**Hand-over note: visit to a machine-moving firm**

They move lathes, presses and machining centres through finished factories. A forklift drags the machines on idle skates today, and often there is no room for it. They want a radio-controlled powered machinery skate: a battery-driven transfer cart that takes one of the machine's three support points, pulls the load and steers it, with the operator walking beside.

- **Load:** 15 t on its load table, 30 t moved in all. The rest stands on their own idle skates, which they pack up to our height. Pull at the table 9 kN. Level floors only.
- **Travel:** at least 6 m/min at full pull and 9 m/min empty; 400 m a day at full pull on one charge.
- **Steering:** it must turn on the spot under the full 15 t while the machine keeps its heading.
- **Size:** 750 mm wide and 900 mm long at most. The surface that carries the machine is at most 240 mm above the floor. Machine beds offer a flat of 230 x 230 mm or more.
- **Mass:** 210 kg at most, for their van's lift.
- **Floors:** painted, and not to be marked. Joints and edges up to 6 mm. Swarf, oil and drips of coolant.
- **Supply:** their own 48 V lithium chargers, which end at 54.6 V.
- **Control:** 30 m of radio range. It must stop and hold when the signal or the power fails.
- **Business:** 300 a year, at a works cost of 6,000 euros or less.

We are a general machinery builder. We have machining, gear cutting, sheet and plate work, welding, heat treatment and finishing. Foundries, forges, moulders of plastics and rubber, extruders, electronics assemblers and the usual catalogue suppliers are within reach.

## Design

### What 15 t asks of the drive

The table carries 15,000 x 9.81 = 147 kN. On four rollers that is 36.8 kN each. The pull is 9 kN, and I allow about 3% of 147 kN, or 4.5 kN, for the skate's own rolling loss: 13.5 kN at the treads.

Turning on the spot is harder, because every roller scrubs sideways. With a wheelbase of 165 and a track of 498, at a friction of 0.5:

- scrub: 4 x 0.5 x 36.8 kN x 82.5 mm = 6.1 kN m
- force a side: 6.1 / 0.498 = 12.2 kN, or 820 N m at a radius of 67.5
- with rolling loss: about 975 N m a side; at a friction of 0.8, about 1,470

So the motors are sized by straight travel, and their short peak has to make the turn.

### Layout

| Question | Chosen | Rejected | Why |
|---|---|---|---|
| Drive | one gearmotor a side, geared to two rollers | one per roller | Four gearmotors, brakes and driver channels cost too much against 6,000 euros. A geared pair also sends all its torque to the roller that grips. |
| Table bearing | 180 x 225 thrust ball bearing | a 100 mm bearing at the centre | A crooked bed touches one load bar first, up to 93 off the axis. The large ball circle reaches 101; the small one would let the table tip. |
| Battery and controls | separate box, hinged on, with two casters | box fixed to the chassis | On an uneven floor a fixed box's 25 kg casters would take payload. |
| Chassis | laser-cut plate, welded | steel casting | 300 a year doesn't repay patterns and the machining of a large casting. |

The turntable is free to turn, so the machine keeps its heading while the chassis steers beneath it.

### Two gearmotors between the inner walls

The walls stand 300 apart and each gearmotor is 226 long. Both lie crosswise, one at the front and one at the rear, with their outputs toward opposite sides.

The reduction is 50 in the gearhead, 34/17 in a spur stage with an idler, and 35/20 at the rollers: 175 to 1. Each motor gives 3.2 N m at 3,000 rpm and 9.6 at its peak, where the gearhead passes about 450 of its 520 N m. With gears at 88%:

| | Needed a side | Available |
|---|---|---|
| Full pull | 13.5 kN x 67.5 mm / 2 = 456 N m | 3.2 x 175 x 0.88, or about 490 N m |
| Turn, friction 0.5 | 975 N m | 1,470 N m for 10 s |

The output pinion sits between both rollers' teeth, so they turn alike, and its two tooth forces cancel while both pull alike. Profile shift brings the rollers' gear tips down to 108 across. They clear the gear case's floor by 1.5; unshifted teeth, 111 across, would touch it.

Welding can't hold gear centres. Each spur stage therefore runs in its own frame of two bored 20 mm plates on six posts, built on the bench with its gearmotor. The axles' noses centre the frame, and their bolts draw it to the wall. At peak torque I estimate 9.4 kN on each pinion bearing and 35 kN on the idler's cage, against static ratings of 32 and 69 kN.

### Rollers that spare the paint

Steel rollers would mark the floor. The tread is 15 mm of cast polyurethane on a steel core that carries its own gear teeth. Each roller runs on two tapered roller bearings on a fixed 35 mm axle. If the load is taken as one point at the roller's middle, which is on the safe side, the axle sees 36.8 kN x 93 x 60 / 153 = 1.34 kN m, or about 325 MPa. That leaves plain structural steel almost no reserve, so it is tempered 42CrMo4.

One M12 bolt through each axle clamps bearings, spacers, inner wall and gear frame. The axle's head slides in the side wall, so the welded width doesn't matter.

### Carrying the table over the gears

The bearing's seat is welded into the deck and stands on two 30 mm cross ribs of S690QL, arched over the gears. A 50 mm pivot in a bronze bush takes the pull: 9,000 / (50 x 25) = 7.2 MPa. Two bars carry the machine 25 above the table, over an area of 186 x 200.

### Box, stop chain and leads

Thirteen lithium cells in series end at 54.6 V, which suits the chargers. At 60 Ah the pack holds 10.4 MJ. With 80% for motor and driver, 10.4 x 0.88 x 0.8 / 13.5 kN gives 540 m.

Contactor and brakes are fed through the emergency stop, the power button, the receiver's stop relay and the driver's ready relay in series. Any of them drops the spring-applied brakes, whatever the processor does. After any stop the processor must wait until the transmitter's levers are at rest before it drives; neither its software nor the transmitter is in the model yet. The aerial stands outside the steel.

Each motor's three leads run as one bundle. Both bundles cross to the box close to the hitch's axis, so its 6 degrees of swing take only about 2 mm of their 8 mm of slack.

### Materials and processes at 300 a year

| Pieces | Material | Process, and what it asks |
|---|---|---|
| Walls, deck; ribs | S355; S690QL | laser, MAG, with the ribs preheated; tabs and slots locate walls and ribs, axle bores are made first and lined up on mandrels |
| Frame plates | S355 | laser; gear centres bored in one set-up |
| Roller cores | C45 | turned, hobbed, teeth induction-hardened; the hob runs out over the rim's edge, under the tread |
| Treads | polyurethane | cast on the core; grooves key them |
| Axles | 42CrMo4 | turned, tempered, ground |
| Frame gears, output pinions | 16MnCr5 | hobbed, case-hardened, ground |
| Turntable, load bars, pivot | C45 | turned and milled; bars sawn from flat stock |
| Gear case | DC01, 2 mm | laser, folded, powder coated |
| Box | 304, mostly 1.5 mm | laser, folded, TIG; no paint to chip |

Gearmotors, bearings, seals, battery, driver, receiver, latches, hinges and casters are bought.

### Assembly and service

1. Weld, finish the seat, paint, press in the bushes.
2. Build the rollers, and pick a shim for each after gauging its end play.
3. Lift in the gear frames from below, then fit output pinions and guards.
4. Set the rollers in mesh, and push in and bolt the axles.
5. Fit turntable, leads and belly pan; hitch on the finished box.

The pan's four screws are in the end walls, so it comes off with the skate upright on blocks. Grease for the open gears goes in through a plugged port in each roller bay.

### Check against the brief

| Target | Verdict |
|---|---|
| 15 t on the table, 30 t moved | to be tested, with the load centred; see the ribs and one-bar loads below |
| Pull 9 kN | 10 kN by calculation, 14.5 at the treads less 4.5; the rolling loss is to be tested |
| 6 m/min loaded, 9 empty | 7.3 and 10.2 by calculation at 48 V; to be tested with the pack run down |
| 400 m a charge | 540 m calculated; to be tested |
| Turn on the spot under 15 t | to be tested, and only in bursts: at 4 m/min, 90 degrees takes about 6 s of the 10 s peak; at a friction of 0.8 no torque is left over |
| 750 x 900, 240 high | met: 656 x 765, 210 high, or up to 240 with the tilting seat |
| Bed flat 230 x 230 | met: 186 x 200 |
| 210 kg | about 185 by the parts' volumes; to be weighed with the tilting seat, the brakes' hand release and the stronger rollers, axles and drives, which have 25 to share |
| 6 mm edges | missed at full pull: 9 clear under load, but once the front rollers are up, a load at 240 high leans back by 240 x 6 / 165 = 8.7 mm, and with the pull it presses each rear roller with 36.8 + (9 x 240 + 147 x 8.7) / 165 / 2 = 47.2 kN. Climbing takes 47.2 kN x 27.8 mm = 1,310 N m a side, and 1,310 + 456 = 1,766 with the pull, out of 1,470 at the peak. Each side's drive must peak at 1,950, a tenth above that. Its gearhead then passes 450 x 1,950 / 1,470 = 600 N m, not 520, so gearmotors, driver, gear frames, output pinions and the rollers' teeth must be worked out anew for the same room, and the climb tested |
| No marks; swarf and coolant | to be tested; the gear case is a labyrinth, not a seal |
| 48 V chargers | voltage met, 54.6 V; their plug and current are to be checked against our 15 A socket |
| 30 m of radio | to be tested |
| Stop and hold | brakes hold 2 x 4 N m x 175 / 67.5 mm = 20.7 kN; stop to be tested |
| 6,000 euros | not costed; two gearmotors, laser-cut plate and catalogue bearings serve it |

Weak spots:

- **Ribs:** I estimate about 300 MPa in a turn at a friction of 0.5. If all the stress grew with the torque, the motors' stall would bring 300 x 1,470 / 975 = 452 MPa, and S355 would yield at 345. The ribs are therefore of S690QL, with 690. A stall of the stronger drives would bring 300 x 1,950 / 975 = 600 MPa, and the ribs' welds must still be worked out for that. Strain gauges must settle it.
- **One-bar loads:** if the whole 15 t stands on one bar, turned to the front or rear, two rollers carry 147 x 160.5 / 165 / 2 = 71.5 kN each. On the bar's outer edge, 93 off the axis and past the rollers' 82.5, they carry all of it, 73.5 kN each, and the chassis tips. They are sized for half of that, so the bed must be packed to lie on both bars. A 6 mm edge alone tips the chassis 2 degrees, so the bars must stand on a tilting seat, to be worked out within the 30 mm left below 240. An edge met at a slant still leaves 147 / 2 = 73.5 kN on each of two rollers, corner to corner, so rollers and axles must be sized for that.
- **Heavy turns:** on grippy floors the operator steers in arcs, though the brief wants the turn on the spot. The stronger drives would leave 1,950 - 1,470 = 480 N m a side at a friction of 0.8, to be tested.
- **Brakes:** they have no hand release, so a dead skate can't be rolled away under load. Each needs one that can be worked from outside with the machine in place.
- **Stop button:** with the transmitter's alone, nobody but the operator could stop the skate, so a latching red emergency stop sits on the box's front panel too. It is 510 ahead of the table's axis and 260 in from the box's nearer side, and a bed that reaches further forward covers it. It also faces the way of travel, so whoever presses it reaches into the skate's path. Its reach beside their overhanging machines must be tried before release, and unless it can be pressed safely from beside the skate, each side of the box needs a stop in the same chain.

The ribs' new welds, the tilting seat, the brakes' hand release, the stronger rollers and axles, the stronger drives, the processor's software and the transmitter are not in the model below yet. Welds, rollers, axles, tilting seat, hand release, software, transmitter and the trial of the emergency stop's reach hold up its release, as people walk beside 15 t. So do the stronger drives, as the brief wants both 6 mm edges and the turn on the spot.

design.py (build123d, millimetres) builds the pieces and their assembly, and ends with product, the parts list, where each made piece names the folder of its shop programs. Its other words: bodies: what moves as one, the first standing still; joins: how the copies of a body hold; joints: a tree, each at 0 in the pose drawn; stops: copies that meet at the end of a range; couples: gears, screws, belts and cables; rolls: how it runs on the floor; cables: drawn only; order: each copy with the way it comes from, and how far; show: about six seconds of the product at work; along: threaded on before the wire is fixed; carries: the load of its use; yearly: how many are made in a year; spec: the ratings, loads, sizes and flows of such a product; drives: what moves each axis; tools: tool points with their payload. Part 1 of 4:

FILE: design.py
"""Radio-controlled machinery skate: 15 t on the turntable, 30 t moved. The battery box is the front (-y)."""
import math

from build123d import *


# ---- Chassis: welded S355 plate, with cross ribs of S690QL
PLATE = 12
WIDTH, LENGTH, RIM = 630, 440, 140
SKIRT, KEEL, KEEL_HALF = 30, 12, 198  # lower edges of the bays and of the motor room
BELLY_Z, BELLY_HALF, BELLY_TAPER = 18, 120, 60  # the side walls are deeper under the axles
DECK_W, DECK_T, DECK_R = 345, 15, 10
INNER_X = 150  # inner walls' inside faces
RIB_Y, RIB_T, RIB_LOW, RIB_HAUNCH, RIB_R = 62, 30, 75, (45, 61), 5  # cross ribs under the bearing seat
RIB_ARCH, RIB_ARCH_Z, RIB_ARCH_R, RIB_END_Z = (81, 91, 131, 139), 103.5, 25, 95.5  # arched over the gears, and deeper again at the wall
TAB_Z, TAB_H, RIB_TAB_Z, RIB_TAB_H, TAB_PLAY = 70, 50, 115.5, 32, 0.3  # locating tabs
WELD, WELD_CLIP, SEAM_GAP = 6, 8, 0.2  # the fillets' leg; the room that all fitted pieces leave them; root gap of a fitted seam
PLATE_BREAK, CORNER_R = 0.5, 1  # the chamfer on the cut edges that a hand meets, and the end walls' corners
SIDE_X = WIDTH / 2 - PLATE
END_Y = LENGTH / 2 - PLATE
WALL_X = INNER_X + PLATE
DECK_TOP = RIM + DECK_T

# ---- Rollers. One bolt through each axle clamps cones, spacers, inner wall and gear frame together, so the
# inner wall takes the 28 kN of side thrust in a turn; the axle's head is free to slide in the side wall.
ROLLER_D, ROLLER_W, ROLLER_X, TREAD_R = 135, 100, 199, 6
AXLE_Z = ROLLER_D / 2
CORE_D, CORE_NECK_D, CORE_GROOVES, CORE_GROOVE_W, CORE_GROOVE_DEPTH = 105, 88, range(22, 89, 11), 5, 3
AXLE_D, HEAD_D, NOSE_D, AXLE_FIT, AXLE_OUT = 35, 42, 22, 0.03, 10
NOSE_L, NOSE_GAP = 8, 1.5  # the nose centres the gear frame; the axle's shoulder stays clear of it
INNER_PLAY, SIDE_PLAY = 0.2, 0.4  # the walls are bored first, and welded on mandrels through these bores
BOLT_L, BOLT_CBORE_D, BOLT_CBORE = 180, 19, 19  # M12, grade 10.9
BEARING_D, BEARING_T, CUP_W, CONE_W = 72, 24.25, 19, 23  # 32207 tapered roller bearings, back to back
BEARING_PRESS = 0.025  # cups sit in N6 seats
CAGE_RELIEF_D, CAGE_RELIEF, LAND_D = 63, 4, 45.5  # the land between the cups keeps long spacers and shim on the axis
SEAL_W, SEAL_GAP = 8, 1  # lip seals 42 x 72 x 8
SPACER_D, SPACER_BORE = 44, 35.2
SHIM_D, SHIM_T, END_PLAY = 45, 1.3, 0.1  # DIN 988, picked for each roller from 1.1 to 2.0 in steps of 0.1
KEEPER_L, KEEPER_H, KEEPER_T, KEEPER_BITE, KEEPER_PLAY, KEEPER_SCREW_Y = 210, 30, 5, 6, 1.5, 35
KEEPER_SLOT = KEEPER_T + 2 * KEEPER_PLAY
KEEPER_Z = AXLE_Z + HEAD_D / 2 - KEEPER_BITE + KEEPER_H / 2
AXLE_X = INNER_X + NOSE_GAP - NOSE_L
AXLE_L = WIDTH / 2 + AXLE_OUT - AXLE_X

# ---- Gear train, three stages: gearhead; pinion, idler and reduction gear in a frame; output pinion between both rollers' teeth.
# 50 x 34 / 17 x 35 / 20 = 175 to 1
MODULE, PRESSURE_ANGLE, BACKLASH, FACE = 3, 20, 0.15, 30
GEARHEAD_RATIO, PINION_TEETH, IDLER_TEETH, REDUCTION_TEETH, OUTPUT_TEETH, GEAR_TEETH = 50, 17, 21, 34, 20, 35
OUTPUT_SHIFT = 0.5  # profile shift, plus on the output pinion and minus on the rollers, whose teeth so clear the closed pan
GEAR_X = WALL_X + 2  # the rollers' teeth and the output pinion
AXLE_Y = MODULE * (GEAR_TEETH + OUTPUT_TEETH) / 2  # the idler is on the near axle's axis, as 21 + 34 = 35 + 20
MOTOR_Z = 71
MESH = MODULE * (IDLER_TEETH + PINION_TEETH) / 2
MESH_ANGLE = math.degrees(math.asin((MOTOR_Z - AXLE_Z) / MESH))
MOTOR_Y = AXLE_Y + MESH * math.cos(math.radians(MESH_ANGLE))
PINION_PHASE = 180 + MESH_ANGLE * (1 + IDLER_TEETH / PINION_TEETH) + 180 / PINION_TEETH
CUP_XS = (GEAR_X + SEAL_W + SEAL_GAP + BEARING_T, ROLLER_X + ROLLER_W - SEAL_W - SEAL_GAP - BEARING_T)
CONE_XS = (CUP_XS[0] - BEARING_T, CUP_XS[1] + BEARING_T + END_PLAY)  # the cones' back faces
SHORT_SPACER, LONG_SPACER = CONE_XS[0] - WALL_X, (CONE_XS[1] - CONE_XS[0] - 2 * CONE_W - SHIM_T) / 2
SHIM_X = CONE_XS[0] + CONE_W + LONG_SPACER
TEETH_Z, CUP_ZS = GEAR_X - ROLLER_X, [x - ROLLER_X for x in CUP_XS]

# ---- Gear frames: two bored plates on posts, built on the bench and lifted in with the gearmotor
FRAME_T, FRAME_R, FRAME_LOW, ARM_R, HUMP_R, HUMP_Z, GEAR_FLOAT = 20, 10, 13, 20, 44, 72, 0.5
FRAME_TOP = RIB_END_Z - WELD_CLIP  # clear of the fillets under the ribs' ends
FRAME_PLAY = 1  # between motor plate and ribs, on which it rests until the axles' noses centre the frame
POST_D, POST_BORE, POST_SPIGOT_D, POST_SPIGOT_L, POST_SEAT, POST_SCREWS = 16, 8.4, 12, 4, 4.5, [(-47, 23), (-64, 76)]
# Needle bearings: raceway, outside, width. The loads are those of the motor's peak torque.
PINION_BEARING, PINION_HOLE = (35, 47, 17), 40  # RNA4906-2RS, C0 32 kN: 9.4 kN on each
IDLER_BEARING = (30, 40, 30)  # K30x40x30 between the ground pin and bore, C 49 kN, C0 69 kN: both meshes add to 35 kN
REDUCTION_BEARING = (52, 68, 22)  # RNA4909, C0 73 kN: about 10 kN on each, and 60 on the outer if one roller drives alone
NEEDLE_PRESS, NEEDLE_PLAY = 0.035, 0.03  # P6 seats; each outer ring is also shut in, between its gear and a shoulder, the wall, the gearhead or a washer
REDUCTION_FACE = FACE + FRAME_T - REDUCTION_BEARING[2]
JOURNAL_FIT, PIN_PRESS, PIN_SPIGOT_L, PIN_THREAD, NOSE_SEAT = 0.01, 0.03, 12, 20, 8
PIN_SLIP_L = 18.5  # the idler pin ends inside the thinnest rolled plate, under the gearhead's flange
NIPPLE_NOTCH, NIPPLE_THREAD, GREASE_WAY_D = (16, 4), 8, 3  # grease nipples, sunk in the plates' lower edges
SPLINES, SPLINE_MINOR, SPLINE_MAJOR, SPLINE_W = 6, 23, 28, 6  # ISO 14, 6 x 23 x 28, bearing on its flanks
HEX_AF, HEX_D, HEX_FIT, SHANK_D, SHANK_L, NECK_D, NECK_HOLE = 32, 36.5, 0.1, 38, 26, 44, 55  # the output pinion's shank
STUB_D, STUB_L, CLIP_GROOVE_D, CLIP_T, CLIP_SLOT = 30, 10, 28.6, 1.5, 1.6  # DIN 471
WASHER_D, WASHER_BORE, WASHER_T = 56, 31, 4  # ISO 7089, under the circlip: it shuts the inner reduction bearing in
NECK_PLAY = 0.4  # between the output pinion's neck and the gear's hub, so that the circlip seats behind the thickest washer
FRAME_GAP, HUB_L = FACE + 2 * GEAR_FLOAT, REDUCTION_BEARING[2] + 2 * GEAR_FLOAT
AXLE_PLATE_X = INNER_X - FRAME_T
GAP_X = AXLE_PLATE_X - FRAME_GAP
MOTOR_X, FRAME_GEAR_X = GAP_X - FRAME_T, GAP_X + GEAR_FLOAT
NECK_Z = FRAME_GEAR_X + REDUCTION_FACE + HUB_L + NECK_PLAY - GEAR_X
STUB_Z = NECK_Z - NECK_PLAY - REDUCTION_FACE - 2 * HUB_L
CLIP_Z = STUB_Z - WASHER_T
NIPPLE_Z, CAGE_Z = FRAME_LOW + NIPPLE_NOTCH[1], AXLE_Z - (IDLER_BEARING[0] + IDLER_BEARING[1]) / 4

# ---- Gearmotors: one unit of frame 120 gearhead, brushless motor and brake, with the sun cut on the rotor's shaft
GEARHEAD_D, GEARHEAD_L, GEARHEAD_PCD, FLANGE_D, FLANGE_T = 115, 101, 130, 145, 10
PILOT_D, PILOT_L, PILOT_SEAT, SHAFT_L = 80, 2.5, 3, 55
MOTOR_D, MOTOR_L, ROTOR_D, ROTOR_SHAFT_D, BRAKE_D, BRAKE_L, BRAKE_SHAFT_D = 110, 100, 64, 19, 70, 25, 12
PLUG_PCD, PLUG_H, MOTOR_PLUGS = 90, 16.5, {"power": (125, 16, 50), "signal": (88, 14, 30)}  # angle, diameter, and how steeply its leads rise

# ---- Motor leads: each motor's three run as one bundle, in P-clips on its tail and under both motor plates
MOTOR_LEADS = {"motor": (10, "power", (0, 0, 0)), "hall": (5, "signal", (-2.6, 0, -7.2)), "brake": (4, "signal", (2.1, 0, -6.8))}  # diameter, plug, place in the bundle
P_CLIP_D, P_CLIP_BORE, P_CLIP_W, P_CLIP_T, P_CLIP_REACH, P_CLIP_THREAD = 20, 16, 12, 1.6, 15, 10
TAIL_SCREW, STEP_SCREW_Y, STEP_Z = (22, 41), -66, 37  # from the motor's axis; in a step of the motor plate

# ---- Gear case: guards and pan of 2 mm steel shut all gears in, and run in the cores' necks as a labyrinth
GUARD_T, GUARD_R, GUARD_Z, GUARD_TAB, GUARD_TAB_H, GUARD_SCREW_X, GUARD_SCREW_Z = 2, 2, 128, 20, 24, 180, 114
GUARD_X = (GEAR_X + FACE + ROLLER_X + GUARD_T) / 2
HUB_CLEAR, MESH_TRAVEL, PORT_D, GREASE_PORT = CORE_NECK_D + 2, 8, 10, (27, 114)  # notches round the cores, and the ports for the grease gun's tube
CASE_L, PAN_FLANGE, PAN_FLANGE_H, PAN_SCREW_X, PAN_SCREW_Z = 2 * END_Y - 1, 180, 24, 70, 24
GUARD_PLAY, PAN_PLAY = 0.5, 0.4  # to each wall: room for the bends, the welding and the powder

# ---- Turntable
TABLE_D, TABLE_T, TABLE_TOP, TABLE_ANGLE = 290, 20, 185, -8.5
TABLE_RINGS, TABLE_RING_PITCH, TABLE_RING_DEPTH = 19, 6, 0.6
BAR_L, BAR_W, BAR_H, BAR_X, BAR_SCREW_Y, BAR_CBORE_D, BAR_CBORE = 200, 30, 25, 78, 55, 18, 10.5
TABLE_HUB_D, TABLE_HUB_L, RACE_GROOVE_D, RACE_GROOVE = 120, 6, 228, 6
THRUST_BORE, THRUST_D, THRUST_H = 180, 225, 34  # 51136: its balls run outside both load bars
THRUST_POCKET = THRUST_D + 0.6  # loose, so that the bush takes the pull
SEAT_D, SEAT_Z, SEAT_TOP, SEAT_RELIEF_D, SEAT_LOCATE = 260, 112, 162, 230, 8
SEAT_BOSS_D, SEAT_UNDER, SEAT_FLAT_D, SEAT_CONE_D, SEAT_EDGE, SEAT_BEVEL = 84, 124, 216, 244, 134, 6  # its underside clears gears and gearheads
COLLAR_D, V_RING_W = 240, 8  # VL-250, drawn as it sits stretched over the collar
PIVOT_D, PIVOT_FIT, PIVOT_FLANGE_D, PIVOT_FLANGE_T, PIVOT_PILOT_D, PIVOT_PILOT_L = 50, 0.2, 106, 8, 40, 4  # the bush closes 0.07 when pressed in
PIVOT_PCD, PIVOT_SCREWS, PIVOT_THREAD = 88, 6, 14
BUSH_D, BUSH_PRESS = 60, 0.08
RETAINER_D, RETAINER_T, RETAINER_PCD, RETAINER_GAP, RETAINER_THREAD = 76, 8, 28, 0.5, 14
TABLE_Z = TABLE_TOP - TABLE_T
THRUST_Z = TABLE_Z + RACE_GROOVE - THRUST_H
COLLAR_Z = TABLE_Z - V_RING_W
PIVOT_L = TABLE_Z - TABLE_HUB_L - SEAT_Z + RETAINER_GAP

# ---- Battery box: 1.5 mm stainless
SHEET, BEND_R = 1.5, 1.5
SHEET_BREAK = 0.3  # the radius that brushing leaves on the cut edges
LID_W, LID_REAR, LID_CREASE, LID_FRONT = 630, -255, -476, -521
LIP_BOTTOM, LIP_TOP, LID_FALL, LID_SLOPE = 65, 88, 3, 45
NOTCH_W, NOTCH_TOP_W, NOTCH_DEPTH = 287, 254, 10.5
TRAY_W, FLOOR_W, FLOOR_Z, WING_Z = 626, 490, 30, 44.5
LEDGE_Z, BOX_WALL_X, FRONT_TOP, REAR_TOP, RELIEF = 52, 296, 76, 121, 4
BACK_T = 3  # the back wall carries hitch and hinges
WALL_TAB, WALL_TAB_YS, LEDGE_TAB_X = 20, (-290, -450), 280  # tabs that locate the walls
TRAY_FRONT = LID_FRONT + SHEET + 1
CREASE_Z = LIP_TOP + (LID_CREASE - LID_FRONT) * math.tan(math.radians(LID_SLOPE))
LID_TOP = CREASE_Z + (LID_REAR - LID_CREASE) * math.tan(math.radians(LID_FALL))
FLOOR, LEDGE, BACK = FLOOR_Z + SHEET, LEDGE_Z + SHEET, LID_REAR - BACK_T
PANEL_Y, PANEL_W, PANEL_BOTTOM, PANEL_TOP, CHEEK_L, CHEEK_ANGLE, CHEEK_TOP = -510, NOTCH_TOP_W, 24, 96.5, 18, 30, 87
SCALLOPS, SCALLOP_PITCH, SCALLOP_W, SCALLOP_H = 5, 59, 8, 2  # along the panel's lower edge
SILL_L, SILL_W, SILL_OUT = 244, 10, 2.5  # the bright strip under that edge
METER_X, METER_Z, METER_W, METER_H, METER_CUT = 1, 64, 63, 35, (58.5, 28.5)
BUTTON_X, BUTTON_Z, BUTTON_D, BUTTON_HOLE = 54, 64, 25, 22.4  # 22 mm panel switch
ESTOP_X, ESTOP_D, ESTOP_L, ESTOP_COLLAR = -57, 40, 27, (44, 1.5)  # level with the button, in a hole of the same size; the latches stand out further
LAMP_X, LAMP_Z, LAMP_D, LAMP_L, LAMP_HOLE = 95.5, 67, 23, 11, 10.4
LATCH_X, LATCH_RIVET_ZS, KEEPER_RIVET_X, KEEPER_RIVET_Z = 217.5, (42, 54), 8.5, 81
LEVER_PIVOT, HASP_PIVOT, CATCH = (54, 8), (41, 5.5), (72.5, 5.7)  # height, and distance from the wall
HINGE_X, HINGE_L, HINGE_LEAF, HINGE_T, HINGE_KNUCKLE, HINGE_RIVETS = 265, 50, 19, 1.5, 7, (15, 11)
HINGE_Y, HINGE_Z = LID_REAR + HINGE_KNUCKLE / 2 + 0.5, REAR_TOP + 0.5
CASTER_X, CASTER_Y, CASTER_D, CASTER_W, CASTER_TRAIL, CASTER_ANGLES = 286, -497, 40, 18, 18, (0, -12)
CASTER_PLATE, CASTER_HOLES = (46, 38, 2), (36, 28)
HITCH_X, HITCH_Y, HITCH_Z, HITCH_PIN_D, HITCH_HOLE, HITCH_SWING = 279, -238, 80, 10, 10.5, 6
LUG_R, LUG_TAB, EAR_T, EAR_H, EAR_TAB = 14, 20, 4, 40, 30
HITCH_BUSH_D, HITCH_BUSH_PRESS, HITCH_FLOAT = 16, 0.04, 1
HANDLE_R, HANDLE_L, HITCH_PIN_L, CLIP_HOLE_AT, CLIP_HOLE_D = 15, 15, 52, 7.5, 2.5
CLIP_PLAY = 0.5  # room for the R-clip outside the widest pair of welded ears
EAR_X = PLATE / 2 + WELD_CLIP  # the ears stand clear of the lug's fillets, and its bush reaches out to them
HITCH_BUSH_L = 2 * (EAR_X - HITCH_FLOAT)
EAR_XS = [s * HITCH_X + i * (EAR_X + EAR_T / 2) for s in (1, -1) for i in (-1, 1)]
STOP_HOLE_AT = CLIP_HOLE_AT + CLIP_PLAY + 2 * (EAR_X + EAR_T) + CLIP_HOLE_D
EAR_NOSE = (-LENGTH / 2 - HITCH_Y - EAR_H / 2 * math.sin(math.radians(HITCH_SWING))) / math.cos(math.radians(HITCH_SWING))
PORT_X, PORT_W, PORT_H, GROMMET_WALL = 128.5, 22, 66, 2  # the cable slots, level with the hitch's axis
SHELF_TIP, SHELF_ROOT, SHELF_TAB, SHELF_DEPTH = -11, 16, 16, 13  # from the slot's middle
TIE_Y, TIE_W, TIE_T, TIE_LOOP = 8, 3.6, 1, (10.4, 32.8)

# ---- Electrics in the box
BATTERY, BATTERY_X, PAD_T = (340, 216, 92), -67, 3  # 156 cells of 21700 stand in 11 staggered rows at 22 pitch, under the BMS
REAR_PAD, STOP_X, STOP_L, STOP_H, STOP_FOOT, STOP_SCREW_X = (280, 50), -160, 100, 25, 22, 35
STRAP_W, STRAP_FOOT, STRAP_YS, STRAP_SCREW_XS = 25, 19, (-300, -425), (-256, 115)
STRAP_PAD, STRAP_PAD_X, STRAP_GAP = (40, STRAP_W, 4), 140, 2.8  # foam, squeezed 30%
BREAKER_Y, BREAKER_Z, BREAKER_L, BREAKER_W, BREAKER_NOSE = -368, 84, 81, 18, 45  # one DIN module, on the left wall
TERMINAL_Y, TERMINAL_HOLE = 32, 8  # plugged holes over its terminal screws
RAIL_W, RAIL_SCREW_Y, RAIL_SCREW_Z = 35, 9, 42
SOCKET_Y, SOCKET_Z, SOCKET_CUT, SOCKET_SCREW_Y, SOCKET_HOOD = -448, 88, (26, 18), 20, 15
DRIVER_X, DRIVER_Y, DRIVER, DRIVER_HOLES = 183, -408, (92, 116, 45), (104, 90)
CONTACTOR_X, CONTACTOR_Y, CONTACTOR_HOLES, CONTACTOR_H = 208, -296, 54, 52
FUSE_X, FUSE_Y, FUSE_HOLES, FUSE_STUDS = 180, -489, 66, 30
FUSE_TAPS, FUSE_TAP_H = {"charge": (-12, 15), "board": (12, 15)}, 26
BOARD_Y, BOARD_Z, BOARD, BOARD_HOLES, STANDOFF_L = -345, 93, (140, 62, 1.6), (130, 52), 8
RECEIVER_Y, RECEIVER_Z, RECEIVER, RECEIVER_HOLES = -445, 86, (30, 36, 20), 44
AERIAL_Y, AERIAL_Z, AERIAL_HOLE, SMA_D, SMA_PITCH = -465, 118, 6.7, 6.35, 0.706  # SMA bulkhead, 1/4-36 UNS
BOARD_PLUGS = {"J1": (-52, -23), "J2": (-34, -23), "J3": (-16, -23), "J4": (14, -23), "J5": (28, -23), "J6": (48, -23),
               "J7": (-52, 23), "J8": (-34, 23), "J9": (-16, 23), "J10": (34, 23), "J11": (50, 23)}
BATTERY_Y, BATTERY_Z = BACK - PAD_T - BATTERY[1] / 2, FLOOR + PAD_T
STRAP_Z = BATTERY_Z + BATTERY[2] + STRAP_GAP
BOARD_X = BOX_WALL_X - STANDOFF_L
CLINCH_HOLE, STANDOFF_HOLE = 6.4, 4.2
FLOOR_NUTS = ([(STRAP_SCREW_XS[1], y) for y in STRAP_YS]
              + [(DRIVER_X + i * DRIVER_HOLES[0] / 2, DRIVER_Y + k * DRIVER_HOLES[1] / 2) for i in (-1, 1) for k in (-1, 1)]
              + [(CONTACTOR_X + i * CONTACTOR_HOLES / 2, CONTACTOR_Y) for i in (-1, 1)]
              + [(FUSE_X + i * FUSE_HOLES / 2, FUSE_Y) for i in (-1, 1)])
STOP_Y = BATTERY_Y - BATTERY[1] / 2
STOP_NUTS = [(STOP_X + i * STOP_SCREW_X, STOP_Y - STOP_FOOT + 8) for i in (-1, 1)]
LEDGE_NUTS = [(STRAP_SCREW_XS[0], y) for y in STRAP_YS]
CASTER_SCREWS = [(s * CASTER_X + i * CASTER_HOLES[0] / 2, CASTER_Y + k * CASTER_HOLES[1] / 2) for s in (1, -1) for i in (-1, 1) for k in (-1, 1)]
HINGE_RIVET_XS = [s * HINGE_X + i * HINGE_RIVETS[0] for s in (1, -1) for i in (-1, 1)]
KEEPER_RIVET_XS = [s * LATCH_X + i * KEEPER_RIVET_X for s in (1, -1) for i in (-1, 1)]
BOARD_SCREWS = [(i * BOARD_HOLES[0] / 2, k * BOARD_HOLES[1] / 2) for i in (-1, 0, 1) for k in (-1, 1)]

PITCH = {3: 0.5, 4: 0.7, 5: 0.8, 6: 1, 8: 1.25, 10: 1.5, 12: 1.75}
TAP_DRILL = {5: 4.2, 6: 5, 8: 6.8, 10: 8.5, 12: 10.2}
CLEARANCE = {3: 3.4, 4: 4.5, 5: 5.5, 6: 6.6, 8: 9, 10: 11, 12: 13.5}
LEAD_IN = 0.5
UP = (Align.CENTER, Align.CENTER, Align.MIN)
DOWN = (Align.CENTER, Align.CENTER, Align.MAX)
X, Y, Z, LEFT, FRONT, BELOW = (1, 0, 0), (0, 1, 0), (0, 0, 1), (-1, 0, 0), (0, -1, 0), (0, 0, -1)


# ---- Features
def polar(pcd, count, start=0):
    return [on_circle(pcd, start + 360 * k / count) for k in range(count)]


def on_circle(pcd, angle):
    return pcd / 2 * math.cos(math.radians(angle)), pcd / 2 * math.sin(math.radians(angle))


def drill_depth(d, thread):
    return thread + 2.5 * PITCH[d]


def tapped(d, thread):
    """A blind tapped hole at each current location."""
    Hole(d / 2, thread)
    Hole(TAP_DRILL[d] / 2, drill_depth(d, thread))


def disc(d, z0, z1, mode=Mode.ADD):
    with Locations((0, 0, (z0 + z1) / 2)):
        Cylinder(d / 2, abs(z1 - z0), mode=mode)


def block(x0, x1, y0, y1, z0, z1, mode=Mode.ADD):
    with Locations(((x0 + x1) / 2, (y0 + y1) / 2, (z0 + z1) / 2)):
        Box(abs(x1 - x0), abs(y1 - y0), abs(z1 - z0), mode=mode)


def hexagon(across_flats, z0, z1, mode=Mode.ADD):
    with BuildSketch(Plane.XY.offset(z0)) as outline:
        RegularPolygon(across_flats / 2, 6, major_radius=False)
    extrude(outline.sketch, z1 - z0, mode=mode)


def rims(part, *circles):
    """The round edges about the z axis with these diameters and heights."""
    return [e for e in part.edges().filter_by(GeomType.CIRCLE) for d, z in circles
            if abs(2 * e.radius - d) < 1e-3 and (e.arc_center - Vector(0, 0, z)).length < 1e-3]


def mouths(part, d):
    return [e for e in part.edges().filter_by(GeomType.CIRCLE) if abs(2 * e.radius - d) < 1e-3]


def cut_edges(piece, thickness):
    """The outline of a flat or folded blank, on both its faces."""
    faces = piece.faces()
    holes = [edge for face in faces for wire in face.inner_wires() for edge in wire.edges()]
    normals = {}
    for face in faces:
        for edge in face.edges():
            normals.setdefault(edge, []).append(face.normal_at(edge @ 0.5))
    return ShapeList(edge for edge, sides in normals.items() if sides[0].dot(sides[-1]) < 0.5 and abs(edge.length - thickness) > 1e-3 and edge not in holes)


def corners(sketch, *points):
    return [v for v in sketch.vertices() if any(math.dist((v.X, v.Y), p) < 1e-3 for p in points)]


def offset_line(points, distance):
    """The polyline that runs this far to the left of the given one."""
    ways = [(Vector(b) - Vector(a)).normalized() for a, b in zip(points, points[1:])]
    lefts = [Vector(-w.Y, w.X) for w in ways]
    moved = [Vector(p) + (a + b) * (distance / (1 + a.dot(b))) for p, a, b in zip(points, lefts[:1] + lefts, lefts + lefts[-1:])]
    return [(p.X, p.Y) for p in moved]


def folded(plane, points, thickness, radius):
    """The section of a folded sheet that lies to the left of a polyline."""
    other = offset_line(points, thickness)
    with BuildSketch(plane) as section:
        Polygon(*points, *reversed(other), align=None)
        for k in range(1, len(points) - 1):
            turn = (Vector(points[k]) - Vector(points[k - 1])).cross(Vector(points[k + 1]) - Vector(points[k])).Z
            inside, outside = (other[k], points[k]) if turn > 0 else (points[k], other[k])
            fillet(corners(section, outside), radius + thickness)
            fillet(corners(section, inside), radius)
    return section.sketch


def brushed(sheet, thickness=SHEET, welded=lambda edge: False):
    """A folded piece with its cut edges rounded, but for those that lie in a seam."""
    with BuildPart() as piece:
        add(sheet)
        fillet([edge for edge in cut_edges(piece, thickness) if not welded(edge)], SHEET_BREAK)
    return piece.part


def tip_diameter(teeth, shift=0):
    return MODULE * (teeth + 2 + 2 * shift)


def gear_outline(teeth, shift=0):
    """Involute teeth, the first on +x."""
    pitch_r, tip_r = MODULE * teeth / 2, tip_diameter(teeth, shift) / 2
    base_r, root_r = pitch_r * math.cos(math.radians(PRESSURE_ANGLE)), tip_r - 2.25 * MODULE
    thickness = MODULE * (math.pi / 2 + 2 * shift * math.tan(math.radians(PRESSURE_ANGLE))) - BACKLASH

    def involute(r):
        angle = math.acos(min(base_r / r, 1))
        return math.tan(angle) - angle

    def flank(r, side, centre, wider=0):
        half = thickness / (2 * pitch_r) + involute(pitch_r) - involute(r) + wider / r
        return on_circle(2 * r, centre + side * math.degrees(half))

    def root_fillet(side, centre):
        return flank(root_r, side, centre, (0.4 - 0.15 * shift) * MODULE), flank(root_r, side, centre), flank(start_r, side, centre)

    start_r = max(base_r, root_r + 0.35 * MODULE)
    radii = [start_r + (tip_r - start_r) * (k / 4) ** 1.4 for k in range(5)]
    with BuildSketch() as outline:
        with BuildLine():
            for k in range(teeth):
                centre, following = 360 * k / teeth, 360 * (k + 1) / teeth
                Bezier(*root_fillet(-1, centre))
                Spline(*[flank(r, -1, centre) for r in radii])
                ThreePointArc(flank(tip_r, -1, centre), on_circle(2 * tip_r, centre), flank(tip_r, 1, centre))
                Spline(*[flank(r, 1, centre) for r in reversed(radii)])
                Bezier(*reversed(root_fillet(1, centre)))
                ThreePointArc(root_fillet(1, centre)[0], on_circle(2 * root_r, (centre + following) / 2), root_fillet(-1, following)[0])
        make_face()
    return outline.sketch


def spline_outline(minor, major, width):
    with BuildSketch() as outline:
        with PolarLocations(major / 2, SPLINES):
            Rectangle(major / 2, width)
        Circle(major / 2, mode=Mode.INTERSECT)
        Circle(minor / 2)
    return outline.sketch


# ---- Chassis. Upright plates lie flat, with y as the height above the floor.
AXLE_HOLES = [(-AXLE_Y, AXLE_Z), (AXLE_Y, AXLE_Z)]
PAN_SCREWS = [(-PAN_SCREW_X, PAN_SCREW_Z), (PAN_SCREW_X, PAN_SCREW_Z)]
GUARD_SCREWS = [(-GUARD_SCREW_X, GUARD_SCREW_Z), (GUARD_SCREW_X, GUARD_SCREW_Z)]


def make_side_wall():
    with BuildPart() as wall:
        with BuildSketch():
            Polygon((0, BELLY_Z), (BELLY_HALF, BELLY_Z), (BELLY_HALF + BELLY_TAPER, SKIRT), (END_Y, SKIRT), (END_Y, RIM), (0, RIM), align=None)
            mirror(about=Plane.YZ)
            with Locations((0, TAB_Z)):
                Rectangle(LENGTH, TAB_H)
            with Locations(*AXLE_HOLES):
                Circle((HEAD_D + SIDE_PLAY) / 2, mode=Mode.SUBTRACT)
            with Locations((-KEEPER_SCREW_Y, KEEPER_Z), (KEEPER_SCREW_Y, KEEPER_Z)):
                Circle(8 / 2, mode=Mode.SUBTRACT)
        extrude(amount=PLATE)
        outline = cut_edges(wall, PLATE)
        tab_ends = outline.group_by(Axis.Z)[-1].filter_by(lambda e: abs(e.center().X) > LENGTH / 2 - 1)
        chamfer([*outline.filter_by(lambda e: abs(e.center().X) < END_Y - 1), *tab_ends], PLATE_BREAK)
        chamfer(ShapeList(mouths(wall, HEAD_D + SIDE_PLAY)).group_by(Axis.Z)[-1], LEAD_IN)
    return wall.part


def make_inner_wall():
    with BuildPart() as wall:
        with BuildSketch():
            with Locations((0, (RIM + KEEL) / 2)):
                Rectangle(2 * END_Y, RIM - KEEL)
            with Locations((0, TAB_Z)):
                Rectangle(LENGTH, TAB_H)
            with Locations((-RIB_Y, RIB_TAB_Z), (RIB_Y, RIB_TAB_Z)):
                Rectangle(RIB_T + 2 * TAB_PLAY, RIB_TAB_H + 2 * TAB_PLAY, mode=Mode.SUBTRACT)
            with Locations(*AXLE_HOLES):
                Circle((AXLE_D + INNER_PLAY) / 2, mode=Mode.SUBTRACT)
            with Locations((0, AXLE_Z)):
                Circle(NECK_HOLE / 2, mode=Mode.SUBTRACT)
            with Locations(GREASE_PORT):
                Circle(PORT_D / 2, mode=Mode.SUBTRACT)
        extrude(amount=PLATE)
        chamfer(ShapeList(mouths(wall, AXLE_D + INNER_PLAY)).group_by(Axis.Z)[-1], LEAD_IN)
    return wall.part


def end_wall_outline():
    with BuildSketch() as outline:
        Polygon((0, KEEL), (KEEL_HALF, KEEL), (KEEL_HALF + SKIRT - KEEL, SKIRT), (WIDTH / 2, SKIRT), (WIDTH / 2, RIM), (0, RIM), align=None)
        fillet(corners(outline, (WIDTH / 2, SKIRT), (WIDTH / 2, RIM)), CORNER_R)
        with Locations((INNER_X + PLATE / 2, TAB_Z)):
            Rectangle(PLATE + 2 * TAB_PLAY, TAB_H + 2 * TAB_PLAY, mode=Mode.SUBTRACT)
        with Locations((WIDTH / 2, TAB_Z)):
            Rectangle(2 * PLATE, TAB_H + 2 * TAB_PLAY, mode=Mode.SUBTRACT)
        mirror(about=Plane.YZ)
        with Locations((0, KEEL)):
            Rectangle(PAN_FLANGE + 2 * GUARD_R, 2 * GUARD_R, mode=Mode.SUBTRACT)  # room for the bend of the pan's flange
        with Locations(*PAN_SCREWS):
            Circle(6 / 2, mode=Mode.SUBTRACT)
        with Locations(*GUARD_SCREWS):
            Circle(CLEARANCE[5] / 2, mode=Mode.SUBTRACT)
    return outline.sketch


def open_edges(wall):
    """An end wall's outline, without the notches that the side walls' tabs and the pan fill."""
    return [e for e in cut_edges(wall, PLATE) if abs(e.center().Y - TAB_Z) > TAB_H / 2 + 1 and (e.center().Y > TAB_Z or abs(e.center().X) > PAN_FLANGE / 2 + 2 * GUARD_R)]


def make_rear_wall():
    outline = end_wall_outline()
    with BuildPart() as wall:
        extrude(outline, PLATE, dir=(0, 0, 1))
        chamfer(open_edges(wall), PLATE_BREAK)
    return wall.part


def make_front_wall():
    outline = end_wall_outline()
    with BuildPart() as wall:
        extrude(outline, PLATE, dir=(0, 0, 1))
        chamfer(open_edges(wall), PLATE_BREAK)
        with BuildSketch():
            with Locations((PORT_X, HITCH_Z)):
                SlotOverall(PORT_H, PORT_W, rotation=90)
            with Locations((-HITCH_X, HITCH_Z), (HITCH_X, HITCH_Z)):
                Rectangle(PLATE + 2 * TAB_PLAY, LUG_TAB + 2 * TAB_PLAY)
        extrude(amount=PLATE, mode=Mode.SUBTRACT)
    return wall.part


def make_cross_rib():
    # Each end has fillets on both sides and below, with their toes ground smooth. Its tab stops short in the wall's slot, and is welded all round there from the bay.
    rest, near_face = FRAME_TOP + FRAME_PLAY, RIB_Y - RIB_T / 2
    flat, cone, rim = (math.sqrt((d / 2) ** 2 - near_face ** 2) + SEAM_GAP for d in (SEAT_FLAT_D, SEAT_CONE_D, SEAT_D))
    underside = list(zip(RIB_HAUNCH + RIB_ARCH, (RIB_LOW, rest, rest, RIB_ARCH_Z, RIB_ARCH_Z, RIB_END_Z)))
    with BuildPart() as rib:
        with BuildSketch() as outline:
            Polygon((0, RIB_LOW), *underside, (INNER_X, RIB_END_Z), (INNER_X, RIM),
                    (rim, RIM), (rim, SEAT_EDGE), (cone, SEAT_EDGE), (flat, SEAT_UNDER), (0, SEAT_UNDER), align=None)
            fillet(corners(outline, (RIB_ARCH[1], RIB_ARCH_Z)), RIB_ARCH_R)  # the rib is shallowest here, and its lower edge is in tension
            fillet(corners(outline, *underside), RIB_R)
            with Locations((INNER_X, RIB_TAB_Z)):
                Rectangle(PLATE - WELD, RIB_TAB_H, align=(Align.MIN, Align.CENTER))
            mirror(about=Plane.YZ)
        extrude(amount=RIB_T)
    return rib.part


def make_deck():
    with BuildPart() as deck:
        with BuildSketch():
            RectangleRounded(DECK_W, LENGTH, DECK_R)
            Circle(SEAT_D / 2 + SEAM_GAP, mode=Mode.SUBTRACT)
        extrude(amount=DECK_T)
        chamfer(cut_edges(deck, DECK_T).group_by(Axis.Z)[-1], PLATE_BREAK)
    return deck.part


def make_hitch_lug():
    reach = -LENGTH / 2 - HITCH_Y
    with BuildPart() as lug:
        with BuildSketch():
            Circle(LUG_R)
            Polygon((0, -LUG_R), (reach, -LUG_R - 4), (reach, LUG_R + 4), (0, LUG_R), align=None)
            with Locations((reach + PLATE / 2, 0)):
                Rectangle(PLATE, LUG_TAB)
            Circle(HITCH_BUSH_D / 2, mode=Mode.SUBTRACT)
        extrude(amount=PLATE)
    return lug.part


def make_hitch_bush():
    return sleeve(HITCH_BUSH_D + HITCH_BUSH_PRESS, HITCH_HOLE, HITCH_BUSH_L, LEAD_IN)


def make_bearing_seat():
    under, edge, floor, shoulder, height = (z - SEAT_Z for z in (SEAT_UNDER, SEAT_EDGE, THRUST_Z, COLLAR_Z, SEAT_TOP))
    with BuildPart() as seat:
        with BuildSketch(Plane.XZ):
            Polygon((0, under), (SEAT_FLAT_D / 2, under), (SEAT_CONE_D / 2, edge), (SEAT_D / 2, edge), (SEAT_D / 2, shoulder), (0, shoulder), align=None)
        revolve(axis=Axis.Z)
        disc(SEAT_BOSS_D, 0, under)
        disc(COLLAR_D, shoulder, height)
        disc(THRUST_POCKET, floor, height, Mode.SUBTRACT)
        disc(SEAT_RELIEF_D, floor + SEAT_LOCATE, height, Mode.SUBTRACT)
        disc(BUSH_D, 0, floor, Mode.SUBTRACT)
        chamfer(rims(seat, (SEAT_D, shoulder)), SEAT_BEVEL)  # the groove for the weld from above
        chamfer(rims(seat, (SEAT_BOSS_D, 0), (COLLAR_D, height), (SEAT_RELIEF_D, height), (THRUST_POCKET, floor + SEAT_LOCATE), (BUSH_D, floor), (BUSH_D, 0)), 1)
    return seat.part


def hub_notches(travel):
    """Room for both rollers' cores, in a plane across x."""
    with BuildSketch(Plane.YZ) as notches:
        with Locations((-AXLE_Y - travel / 2, AXLE_Z), (AXLE_Y + travel / 2, AXLE_Z)):
            SlotOverall(HUB_CLEAR + travel, HUB_CLEAR) if travel else Circle(HUB_CLEAR / 2)
    return notches.sketch


GUARD_END = END_Y - GUARD_PLAY


def make_gear_guard():
    # Its plugged port and the inner wall's lie in line: a grease gun's tube reaches the output pinion and the reduction gear from the open bay.
    hood = folded(Plane.XZ, [(GUARD_X, AXLE_Z + SEAM_GAP), (GUARD_X, GUARD_Z), (WALL_X + GUARD_PLAY, GUARD_Z)], GUARD_T, GUARD_R)
    low = GUARD_Z - GUARD_TAB_H
    tabs = folded(Plane.YZ.offset(GUARD_SCREW_X), [(GUARD_END, low), (GUARD_END, GUARD_Z), (-GUARD_END, GUARD_Z), (-GUARD_END, low)], GUARD_T, GUARD_R)
    notches = hub_notches(MESH_TRAVEL)
    with BuildPart() as guard:
        extrude(hood, CASE_L / 2, both=True)
        for s in (-1, 1):
            block(WALL_X, GUARD_SCREW_X + GUARD_TAB / 2 + GUARD_T, s * (END_Y - WELD_CLIP), s * END_Y, low, GUARD_Z, Mode.SUBTRACT)
        extrude(tabs, GUARD_TAB / 2, both=True)
        extrude(notches, WIDTH, both=True, mode=Mode.SUBTRACT)
        with Locations(Plane((GUARD_X, *GREASE_PORT), z_dir=X)):
            Hole(PORT_D / 2, GUARD_T)
        with Locations(Plane((GUARD_SCREW_X, 0, GUARD_SCREW_Z), z_dir=Y)):
            Hole(CLINCH_HOLE / 2)
    return guard.part


def folded_pan():
    # Its screws are in the end walls, so it comes off with the skate upright on blocks.
    low, top, end = KEEL - GUARD_T, AXLE_Z - SEAM_GAP, LENGTH / 2 + PAN_PLAY + GUARD_T
    trough = folded(Plane.XZ, [(-GUARD_X, top), (-GUARD_X, low), (GUARD_X, low), (GUARD_X, top)], GUARD_T, GUARD_R)
    flanges = folded(Plane.YZ, [(-end, low + PAN_FLANGE_H), (-end, low), (end, low), (end, low + PAN_FLANGE_H)], GUARD_T, GUARD_R)
    notches = hub_notches(0)
    with BuildPart() as pan:
        extrude(trough, CASE_L / 2, both=True)
        extrude(flanges, PAN_FLANGE / 2, both=True)
        extrude(notches, WIDTH, both=True, mode=Mode.SUBTRACT)
        with Locations(*[Plane((x, 0, z), z_dir=Y) for x, z in PAN_SCREWS]):
            Hole(CLEARANCE[6] / 2)
    return pan.part


def make_belly_pan():
    return brushed(folded_pan(), GUARD_T)


def make_axle_keeper():
    with BuildPart() as keeper:
        with BuildSketch():
            RectangleRounded(KEEPER_L, KEEPER_H, 3)
            with Locations((-KEEPER_SCREW_Y, 0), (KEEPER_SCREW_Y, 0)):
                Circle(CLEARANCE[8] / 2, mode=Mode.SUBTRACT)
        extrude(amount=KEEPER_T)
    return keeper.part


# ---- Rollers and gears, with z along the axle and pointing outward
def core_body():
    with BuildPart() as body:
        disc(CORE_D, 0, ROLLER_W)
        for z in CORE_GROOVES:
            disc(CORE_D, z - CORE_GROOVE_W / 2, z + CORE_GROOVE_W / 2, Mode.SUBTRACT)
        disc(CORE_D - 2 * CORE_GROOVE_DEPTH, 0, ROLLER_W)
    return body.part


def make_roller_core():
    # The teeth are cut on the core, so no joint carries the roller's torque.
    # The hob runs out over the rim's first 14 mm, where its flutes key the tread; they are left undrawn
    body, teeth, seat = core_body(), gear_outline(GEAR_TEETH, -OUTPUT_SHIFT), BEARING_D - BEARING_PRESS
    with BuildPart() as core:
        add(body)
        disc(CORE_NECK_D, TEETH_Z + FACE, 0)
        extrude(Pos(0, 0, TEETH_Z) * teeth, FACE)
        disc(LAND_D, TEETH_Z, ROLLER_W, Mode.SUBTRACT)
        for mouth, shoulder, way in ((TEETH_Z, CUP_ZS[0], 1), (ROLLER_W, CUP_ZS[1], -1)):
            disc(seat, mouth, shoulder, Mode.SUBTRACT)
            disc(CAGE_RELIEF_D, shoulder, shoulder + way * CAGE_RELIEF, Mode.SUBTRACT)
            chamfer(rims(core, (seat, mouth), (LAND_D, shoulder + way * CAGE_RELIEF)), LEAD_IN)
    return core.part


def make_tread():
    # One tyre, cast on the blasted and primed core and cured; 37 kN squeezes its 15 mm by 1.0, or 7%.
    # It fills the core's grooves, whose flanks alone would bear a turn's side thrust at 4.4 MPa.
    body = core_body()
    with BuildPart() as tread:
        disc(ROLLER_D, 0, ROLLER_W)
        fillet(tread.edges().filter_by(GeomType.CIRCLE), TREAD_R)
        add(body, mode=Mode.SUBTRACT)
    return tread.part


HEAD_Z, AXLE_SLOT_Z = CONE_XS[1] - AXLE_X, AXLE_L - AXLE_OUT - KEEPER_PLAY


def make_axle():
    nose, body, head = (d - AXLE_FIT for d in (NOSE_D, AXLE_D, HEAD_D))
    with BuildPart() as axle:
        disc(nose, 0, NOSE_L)
        disc(body, NOSE_L, HEAD_Z)
        disc(head, HEAD_Z, AXLE_L)
        chamfer(rims(axle, (nose, 0), (body, NOSE_L), (head, AXLE_L)), 1)
        chamfer(rims(axle, (head, HEAD_Z)), LEAD_IN)
        block(-HEAD_D, HEAD_D, HEAD_D / 2 - KEEPER_BITE, HEAD_D, AXLE_SLOT_Z, AXLE_SLOT_Z + KEEPER_SLOT, Mode.SUBTRACT)
        with Locations((0, 0, AXLE_L)):
            CounterBoreHole(CLEARANCE[12] / 2, BOLT_CBORE_D / 2, BOLT_CBORE)
    return axle.part


def sleeve(outside, bore, length, edge=0.3):
    with BuildPart() as ring:
        disc(outside, 0, length)
        disc(bore, 0, length, Mode.SUBTRACT)
        if edge:
            chamfer(ring.edges().filter_by(GeomType.CIRCLE), edge)
    return ring.part


def make_long_spacer():
    # Two lie between a roller's cones with the shim: 70.9 to 71.8 in all, where a pair of bearings needs 71.05 to 71.7.
    return sleeve(SPACER_D, SPACER_BORE, LONG_SPACER)


def make_short_spacer():
    return sleeve(HEAD_D, SPACER_BORE, SHORT_SPACER, LEAD_IN)


GEARHEAD_SCREWS = [(MOTOR_Y + y, MOTOR_Z + z) for y, z in polar(GEARHEAD_PCD, 4, 45)]
POSTS = GEARHEAD_SCREWS + POST_SCREWS
REDUCTION_SEAT, PINION_SEAT = REDUCTION_BEARING[1] - NEEDLE_PRESS, PINION_BEARING[1] - NEEDLE_PRESS
FRAME_BORES = [((0, AXLE_Z), REDUCTION_SEAT), ((AXLE_Y, AXLE_Z), NOSE_D)]
# Grease ways: where they start in the lower edge, and how deep they go. They end at the reduction bearings' grooves and beside the idler's cage.
AXLE_PLATE_WAYS = {0: AXLE_Z - REDUCTION_BEARING[1] / 2 + GREASE_WAY_D - NIPPLE_Z}
MOTOR_PLATE_WAYS = {**AXLE_PLATE_WAYS, AXLE_Y: CAGE_Z + GREASE_WAY_D - NIPPLE_Z}


def frame_outline(ways):
    """Low where it passes under the ribs, humped between them, and as high as the gearhead's flange behind them."""
    back, top = (v + FRAME_R for v in GEARHEAD_SCREWS[0])
    riser, front = (y - FRAME_R for y, _ in POST_SCREWS)
    shoulder = RIB_Y + RIB_T / 2 + WELD_CLIP
    with BuildSketch() as outline:
        Polygon((riser, FRAME_LOW), (back, FRAME_LOW), (back, top), (shoulder, top), (shoulder, FRAME_TOP), (front, FRAME_TOP), (front, STEP_Z), (riser, STEP_Z), align=None)
        fillet(corners(outline, (riser, FRAME_LOW), (back, FRAME_LOW), (back, top), (shoulder, top), (front, FRAME_TOP)), FRAME_R)
        fillet(corners(outline, (shoulder, FRAME_TOP), (front, STEP_Z), (riser, STEP_Z)), FRAME_R / 4)
        with Locations((0, HUMP_Z)):
            Circle(HUMP_R)
        fillet(outline.vertices().filter_by(lambda v: abs(v.Y - FRAME_TOP) < 1e-3 and abs(v.X) < HUMP_R), WELD_CLIP)
        with Locations(*[(y, FRAME_LOW) for y in ways]):
            RectangleRounded(NIPPLE_NOTCH[0], 2 * NIPPLE_NOTCH[1], FRAME_R / 4, mode=Mode.SUBTRACT)
    return outline.sketch


def in_edge(y, z):
    """On a frame plate's edge that faces the floor."""
    return Plane((y, z, FRAME_T / 2), z_dir=(0, -1, 0))


def grease_ways(ways):
    for y, depth in ways.items():
        with Locations(in_edge(y, NIPPLE_Z)):
            Hole(6 / 2, NIPPLE_THREAD)
            Hole(TAP_DRILL[6] / 2, depth)


def make_axle_plate():
    # The far axle's bolt goes into its arm.
    outline = frame_outline(AXLE_PLATE_WAYS)
    with BuildPart() as plate:
        with BuildSketch():
            add(outline)
            with Locations((0, AXLE_Z)):
                SlotCenterToCenter(2 * AXLE_Y, 2 * ARM_R)
            for centre, d in (*FRAME_BORES, ((MOTOR_Y, MOTOR_Z), PINION_HOLE)):
                with Locations(centre):
                    Circle(d / 2, mode=Mode.SUBTRACT)
        extrude(amount=FRAME_T)
        with Locations((MOTOR_Y, MOTOR_Z)):
            disc(PINION_SEAT, 0, PINION_BEARING[2], Mode.SUBTRACT)
        with Locations((-AXLE_Y, AXLE_Z, FRAME_T)):
            CounterBoreHole(12 / 2, NOSE_D / 2, NOSE_SEAT)
        with Locations(*[Plane((y, z, 0), z_dir=BELOW) for y, z in POSTS]):
            CounterBoreHole(8 / 2, POST_SPIGOT_D / 2, POST_SEAT)
        chamfer([e for d in (REDUCTION_SEAT, NOSE_D, PINION_SEAT) for e in mouths(plate, d) if e.center().Z < 1], LEAD_IN)
        chamfer([e for e in mouths(plate, NOSE_D) if e.center().Z > FRAME_T - 1], LEAD_IN)
        grease_ways(AXLE_PLATE_WAYS)
    return plate.part

def make_motor_plate():
    outline, bores = frame_outline(MOTOR_PLATE_WAYS), (*FRAME_BORES, ((MOTOR_Y, MOTOR_Z), PINION_SEAT))
    with BuildPart() as plate:
        with BuildSketch():
            add(outline)
            for centre, d in bores:
                with Locations(centre):
                    Circle(d / 2, mode=Mode.SUBTRACT)
        extrude(amount=FRAME_T)
        with Locations(*[(y, z, FRAME_T) for y, z in POSTS]):
            CounterBoreHole(CLEARANCE[8] / 2, POST_SPIGOT_D / 2, POST_SEAT)
        with Locations((MOTOR_Y, MOTOR_Z)):
            disc(PILOT_D, 0, PILOT_SEAT, Mode.SUBTRACT)
        chamfer([e for _, d in bores for e in mouths(plate, d) if e.center().Z > FRAME_T - 1], LEAD_IN)
        grease_ways(MOTOR_PLATE_WAYS)
        with Locations((AXLE_Y, CAGE_Z, FRAME_T)):
            Hole(GREASE_WAY_D / 2, FRAME_T / 2)
        with Locations(in_edge(STEP_SCREW_Y, STEP_Z)):
            tapped(5, P_CLIP_THREAD)
    return plate.part


def make_post():
    spigot = POST_SPIGOT_D - AXLE_FIT
    with BuildPart() as post:
        disc(POST_D, 0, FRAME_GAP)
        disc(spigot, -POST_SPIGOT_L, FRAME_GAP + POST_SPIGOT_L)
        chamfer(rims(post, (spigot, -POST_SPIGOT_L), (spigot, FRAME_GAP + POST_SPIGOT_L)), LEAD_IN)
        Hole(POST_BORE / 2)
    return post.part


def make_idler_pin():
    # The near axle's bolt goes into its outer end.
    slip, race, tight, top = NOSE_D - AXLE_FIT, IDLER_BEARING[0] - JOURNAL_FIT, NOSE_D + PIN_PRESS, FRAME_GAP + PIN_SPIGOT_L
    with BuildPart() as pin:
        disc(slip, -PIN_SLIP_L, 0)
        disc(race, 0, FRAME_GAP)
        disc(tight, FRAME_GAP, top)
        chamfer(rims(pin, (slip, -PIN_SLIP_L), (race, 0), (tight, top)), LEAD_IN)
        with Locations((0, 0, top)):
            tapped(12, PIN_THREAD)
    return pin.part


def make_pinion():
    # It runs in a bearing in each plate, so the gearhead's shaft gives torque only.
    teeth, bore = gear_outline(PINION_TEETH), spline_outline(SPLINE_MINOR, SPLINE_MAJOR, SPLINE_W)
    journal, length = PINION_BEARING[0] - JOURNAL_FIT, PINION_BEARING[2]
    with BuildPart() as pinion:
        extrude(teeth, FACE)
        disc(journal, -length, FACE + length)
        chamfer(rims(pinion, (journal, -length), (journal, FACE + length)), LEAD_IN)
        extrude(bore, FACE + length, both=True, mode=Mode.SUBTRACT)
    return pinion.part


def make_idler():
    # Its bore is the needles' outer raceway.
    teeth, race = gear_outline(IDLER_TEETH), IDLER_BEARING[1] + JOURNAL_FIT
    with BuildPart() as idler:
        extrude(teeth, FACE)
        Hole(race / 2)
        chamfer(rims(idler, (race, 0), (race, FACE)), LEAD_IN)
    return idler.part


def make_reduction_gear():
    teeth, journal, top = gear_outline(REDUCTION_TEETH), REDUCTION_BEARING[0] - JOURNAL_FIT, REDUCTION_FACE + HUB_L
    with BuildPart() as gear:
        extrude(teeth, REDUCTION_FACE)
        disc(journal, -HUB_L, top)
        hexagon(HEX_AF + HEX_FIT, -HUB_L, top, Mode.SUBTRACT)
        disc(SHANK_D, top - SHANK_L - 1, top, Mode.SUBTRACT)
        chamfer(rims(gear, (journal, -HUB_L), (journal, top), (SHANK_D, top)), LEAD_IN)
    return gear.part


def make_output_pinion():
    # Its two meshes lie opposite, so their forces make a couple and the overhung shank carries little but torque.
    teeth, shank, end = gear_outline(OUTPUT_TEETH, OUTPUT_SHIFT), SHANK_D - AXLE_FIT, STUB_Z - STUB_L
    with BuildPart() as pinion:
        hexagon(HEX_AF, STUB_Z, NECK_Z - SHANK_L)
        disc(HEX_D, STUB_Z, NECK_Z - SHANK_L, Mode.INTERSECT)
        disc(shank, NECK_Z - SHANK_L, NECK_Z)
        disc(NECK_D, NECK_Z, 0)
        extrude(teeth, FACE)
        disc(STUB_D, CLIP_Z, STUB_Z)
        disc(CLIP_GROOVE_D, CLIP_Z - CLIP_SLOT, CLIP_Z)
        disc(STUB_D, end, CLIP_Z - CLIP_SLOT)
        chamfer(rims(pinion, (STUB_D, end), (shank, NECK_Z - SHANK_L)), LEAD_IN)
    return pinion.part


# ---- Turntable
BAR_SCREWS = [(i * BAR_X, k * BAR_SCREW_Y) for i in (-1, 1) for k in (-1, 1)]


def make_turntable():
    flank = TABLE_RING_DEPTH * math.tan(math.radians(60))
    with BuildPart() as table:
        disc(TABLE_D, 0, TABLE_T)
        disc(RACE_GROOVE_D, 0, RACE_GROOVE, Mode.SUBTRACT)
        disc(THRUST_BORE - AXLE_FIT, 0, RACE_GROOVE)
        disc(TABLE_HUB_D, -TABLE_HUB_L, 0)
        disc(PIVOT_PILOT_D, -TABLE_HUB_L, PIVOT_PILOT_L + 1 - TABLE_HUB_L, Mode.SUBTRACT)
        chamfer(rims(table, (TABLE_D, 0), (TABLE_D, TABLE_T), (THRUST_BORE - AXLE_FIT, 0), (TABLE_HUB_D, -TABLE_HUB_L), (PIVOT_PILOT_D, -TABLE_HUB_L)), 1)
        with BuildSketch(Plane.XZ):
            with Locations(*[(TABLE_RING_PITCH * (k + 1), TABLE_T) for k in range(TABLE_RINGS)]):
                Polygon((-flank, 0), (0, -TABLE_RING_DEPTH), (flank, 0), align=None)
        revolve(axis=Axis.Z, mode=Mode.SUBTRACT)
        with Locations(*[(x, y, TABLE_T) for x, y in BAR_SCREWS]):
            Hole(10 / 2, TABLE_T - RACE_GROOVE)
        with Locations(*[Plane((x, y, -TABLE_HUB_L), z_dir=(0, 0, -1)) for x, y in polar(PIVOT_PCD, PIVOT_SCREWS)]):
            tapped(8, PIVOT_THREAD)
    return table.part


def make_load_bar():
    with BuildPart() as bar:
        Box(BAR_W, BAR_L, BAR_H, align=UP)
        chamfer(bar.edges().group_by(Axis.Z)[-1], LEAD_IN)
        with Locations((0, -BAR_SCREW_Y, BAR_H), (0, BAR_SCREW_Y, BAR_H)):
            CounterBoreHole(CLEARANCE[10] / 2, BAR_CBORE_D / 2, BAR_CBORE)
    return bar.part


def make_pivot():
    with BuildPart() as pivot:
        disc(PIVOT_PILOT_D - AXLE_FIT, 0, PIVOT_PILOT_L)
        disc(PIVOT_FLANGE_D, -PIVOT_FLANGE_T, 0)
        disc(PIVOT_D - PIVOT_FIT, -PIVOT_L, -PIVOT_FLANGE_T)
        chamfer(rims(pivot, (PIVOT_PILOT_D - AXLE_FIT, PIVOT_PILOT_L), (PIVOT_FLANGE_D, -PIVOT_FLANGE_T), (PIVOT_D - PIVOT_FIT, -PIVOT_L)), 1)
        with Locations(*polar(PIVOT_PCD, PIVOT_SCREWS)):
            Hole(CLEARANCE[8] / 2)
        with Locations(*[Plane((x, y, -PIVOT_L), z_dir=(0, 0, -1)) for x, y in polar(RETAINER_PCD, 3)]):
            tapped(8, RETAINER_THREAD)
    return pivot.part


def make_pivot_bush():
    return sleeve(BUSH_D + BUSH_PRESS, PIVOT_D, THRUST_Z - SEAT_Z, 0.8)


def make_retainer():
    with BuildPart() as retainer:
        with BuildSketch():
            Circle(RETAINER_D / 2)
            with Locations(*polar(RETAINER_PCD, 3)):
                Circle(CLEARANCE[8] / 2, mode=Mode.SUBTRACT)
        extrude(amount=RETAINER_T)
    return retainer.part


# ---- Battery box, in the product's own coordinates
LID_LINE = [(LID_REAR, REAR_TOP + 1), (LID_REAR, LID_TOP), (LID_CREASE, CREASE_Z), (LID_FRONT, LIP_TOP), (LID_FRONT, LIP_BOTTOM)]
LID_SLOPE_PLANE = Plane((0, LID_FRONT, LIP_TOP), x_dir=(1, 0, 0), z_dir=(0, -math.sin(math.radians(LID_SLOPE)), math.cos(math.radians(LID_SLOPE))))


def folded_lid():
    section = folded(Plane.YZ, LID_LINE, SHEET, BEND_R)
    rise = NOTCH_DEPTH / math.cos(math.radians(LID_SLOPE))
    with BuildPart() as lid:
        extrude(section, LID_W / 2, both=True)
        with BuildSketch(LID_SLOPE_PLANE):
            Polygon((-NOTCH_W / 2, -30), (NOTCH_W / 2, -30), (NOTCH_W / 2, 2), (NOTCH_TOP_W / 2, rise), (-NOTCH_TOP_W / 2, rise), (-NOTCH_W / 2, 2), align=None)
        extrude(amount=30, both=True, mode=Mode.SUBTRACT)
        fillet(lid.edges().filter_by(Axis.Y).filter_by(lambda e: min(abs(e.center().Z - z) for z in (LID_LINE[0][1], LIP_BOTTOM)) < 1e-3), 2)
        with Locations(*[Plane((x, LID_FRONT, KEEPER_RIVET_Z), z_dir=(0, -1, 0)) for x in KEEPER_RIVET_XS]):
            Hole(2.6 / 2, SHEET)
        with Locations(*[Plane((x, LID_REAR, HINGE_Z + HINGE_RIVETS[1]), z_dir=(0, 1, 0)) for x in HINGE_RIVET_XS]):
            Hole(4.1 / 2, SHEET)
    return lid.part


def make_lid():
    return brushed(folded_lid())


def panel_line():
    out, forward = on_circle(2 * CHEEK_L, CHEEK_ANGLE)
    return [(-PANEL_W / 2 - out, PANEL_Y - forward), (-PANEL_W / 2, PANEL_Y), (PANEL_W / 2, PANEL_Y), (PANEL_W / 2 + out, PANEL_Y - forward)]


def tray_end(top, wing, low):
    """A front or back wall, seen along y: it reaches out past the floor to close the caster ledges."""
    with BuildSketch() as outline:
        Polygon((0, low), (FLOOR_W / 2, low), (FLOOR_W / 2, wing), (TRAY_W / 2, wing), (TRAY_W / 2, top), (0, top), align=None)
        fillet(corners(outline, (FLOOR_W / 2, wing), (TRAY_W / 2, wing), (TRAY_W / 2, top)), 3)
        mirror(about=Plane.YZ)
    return outline.sketch
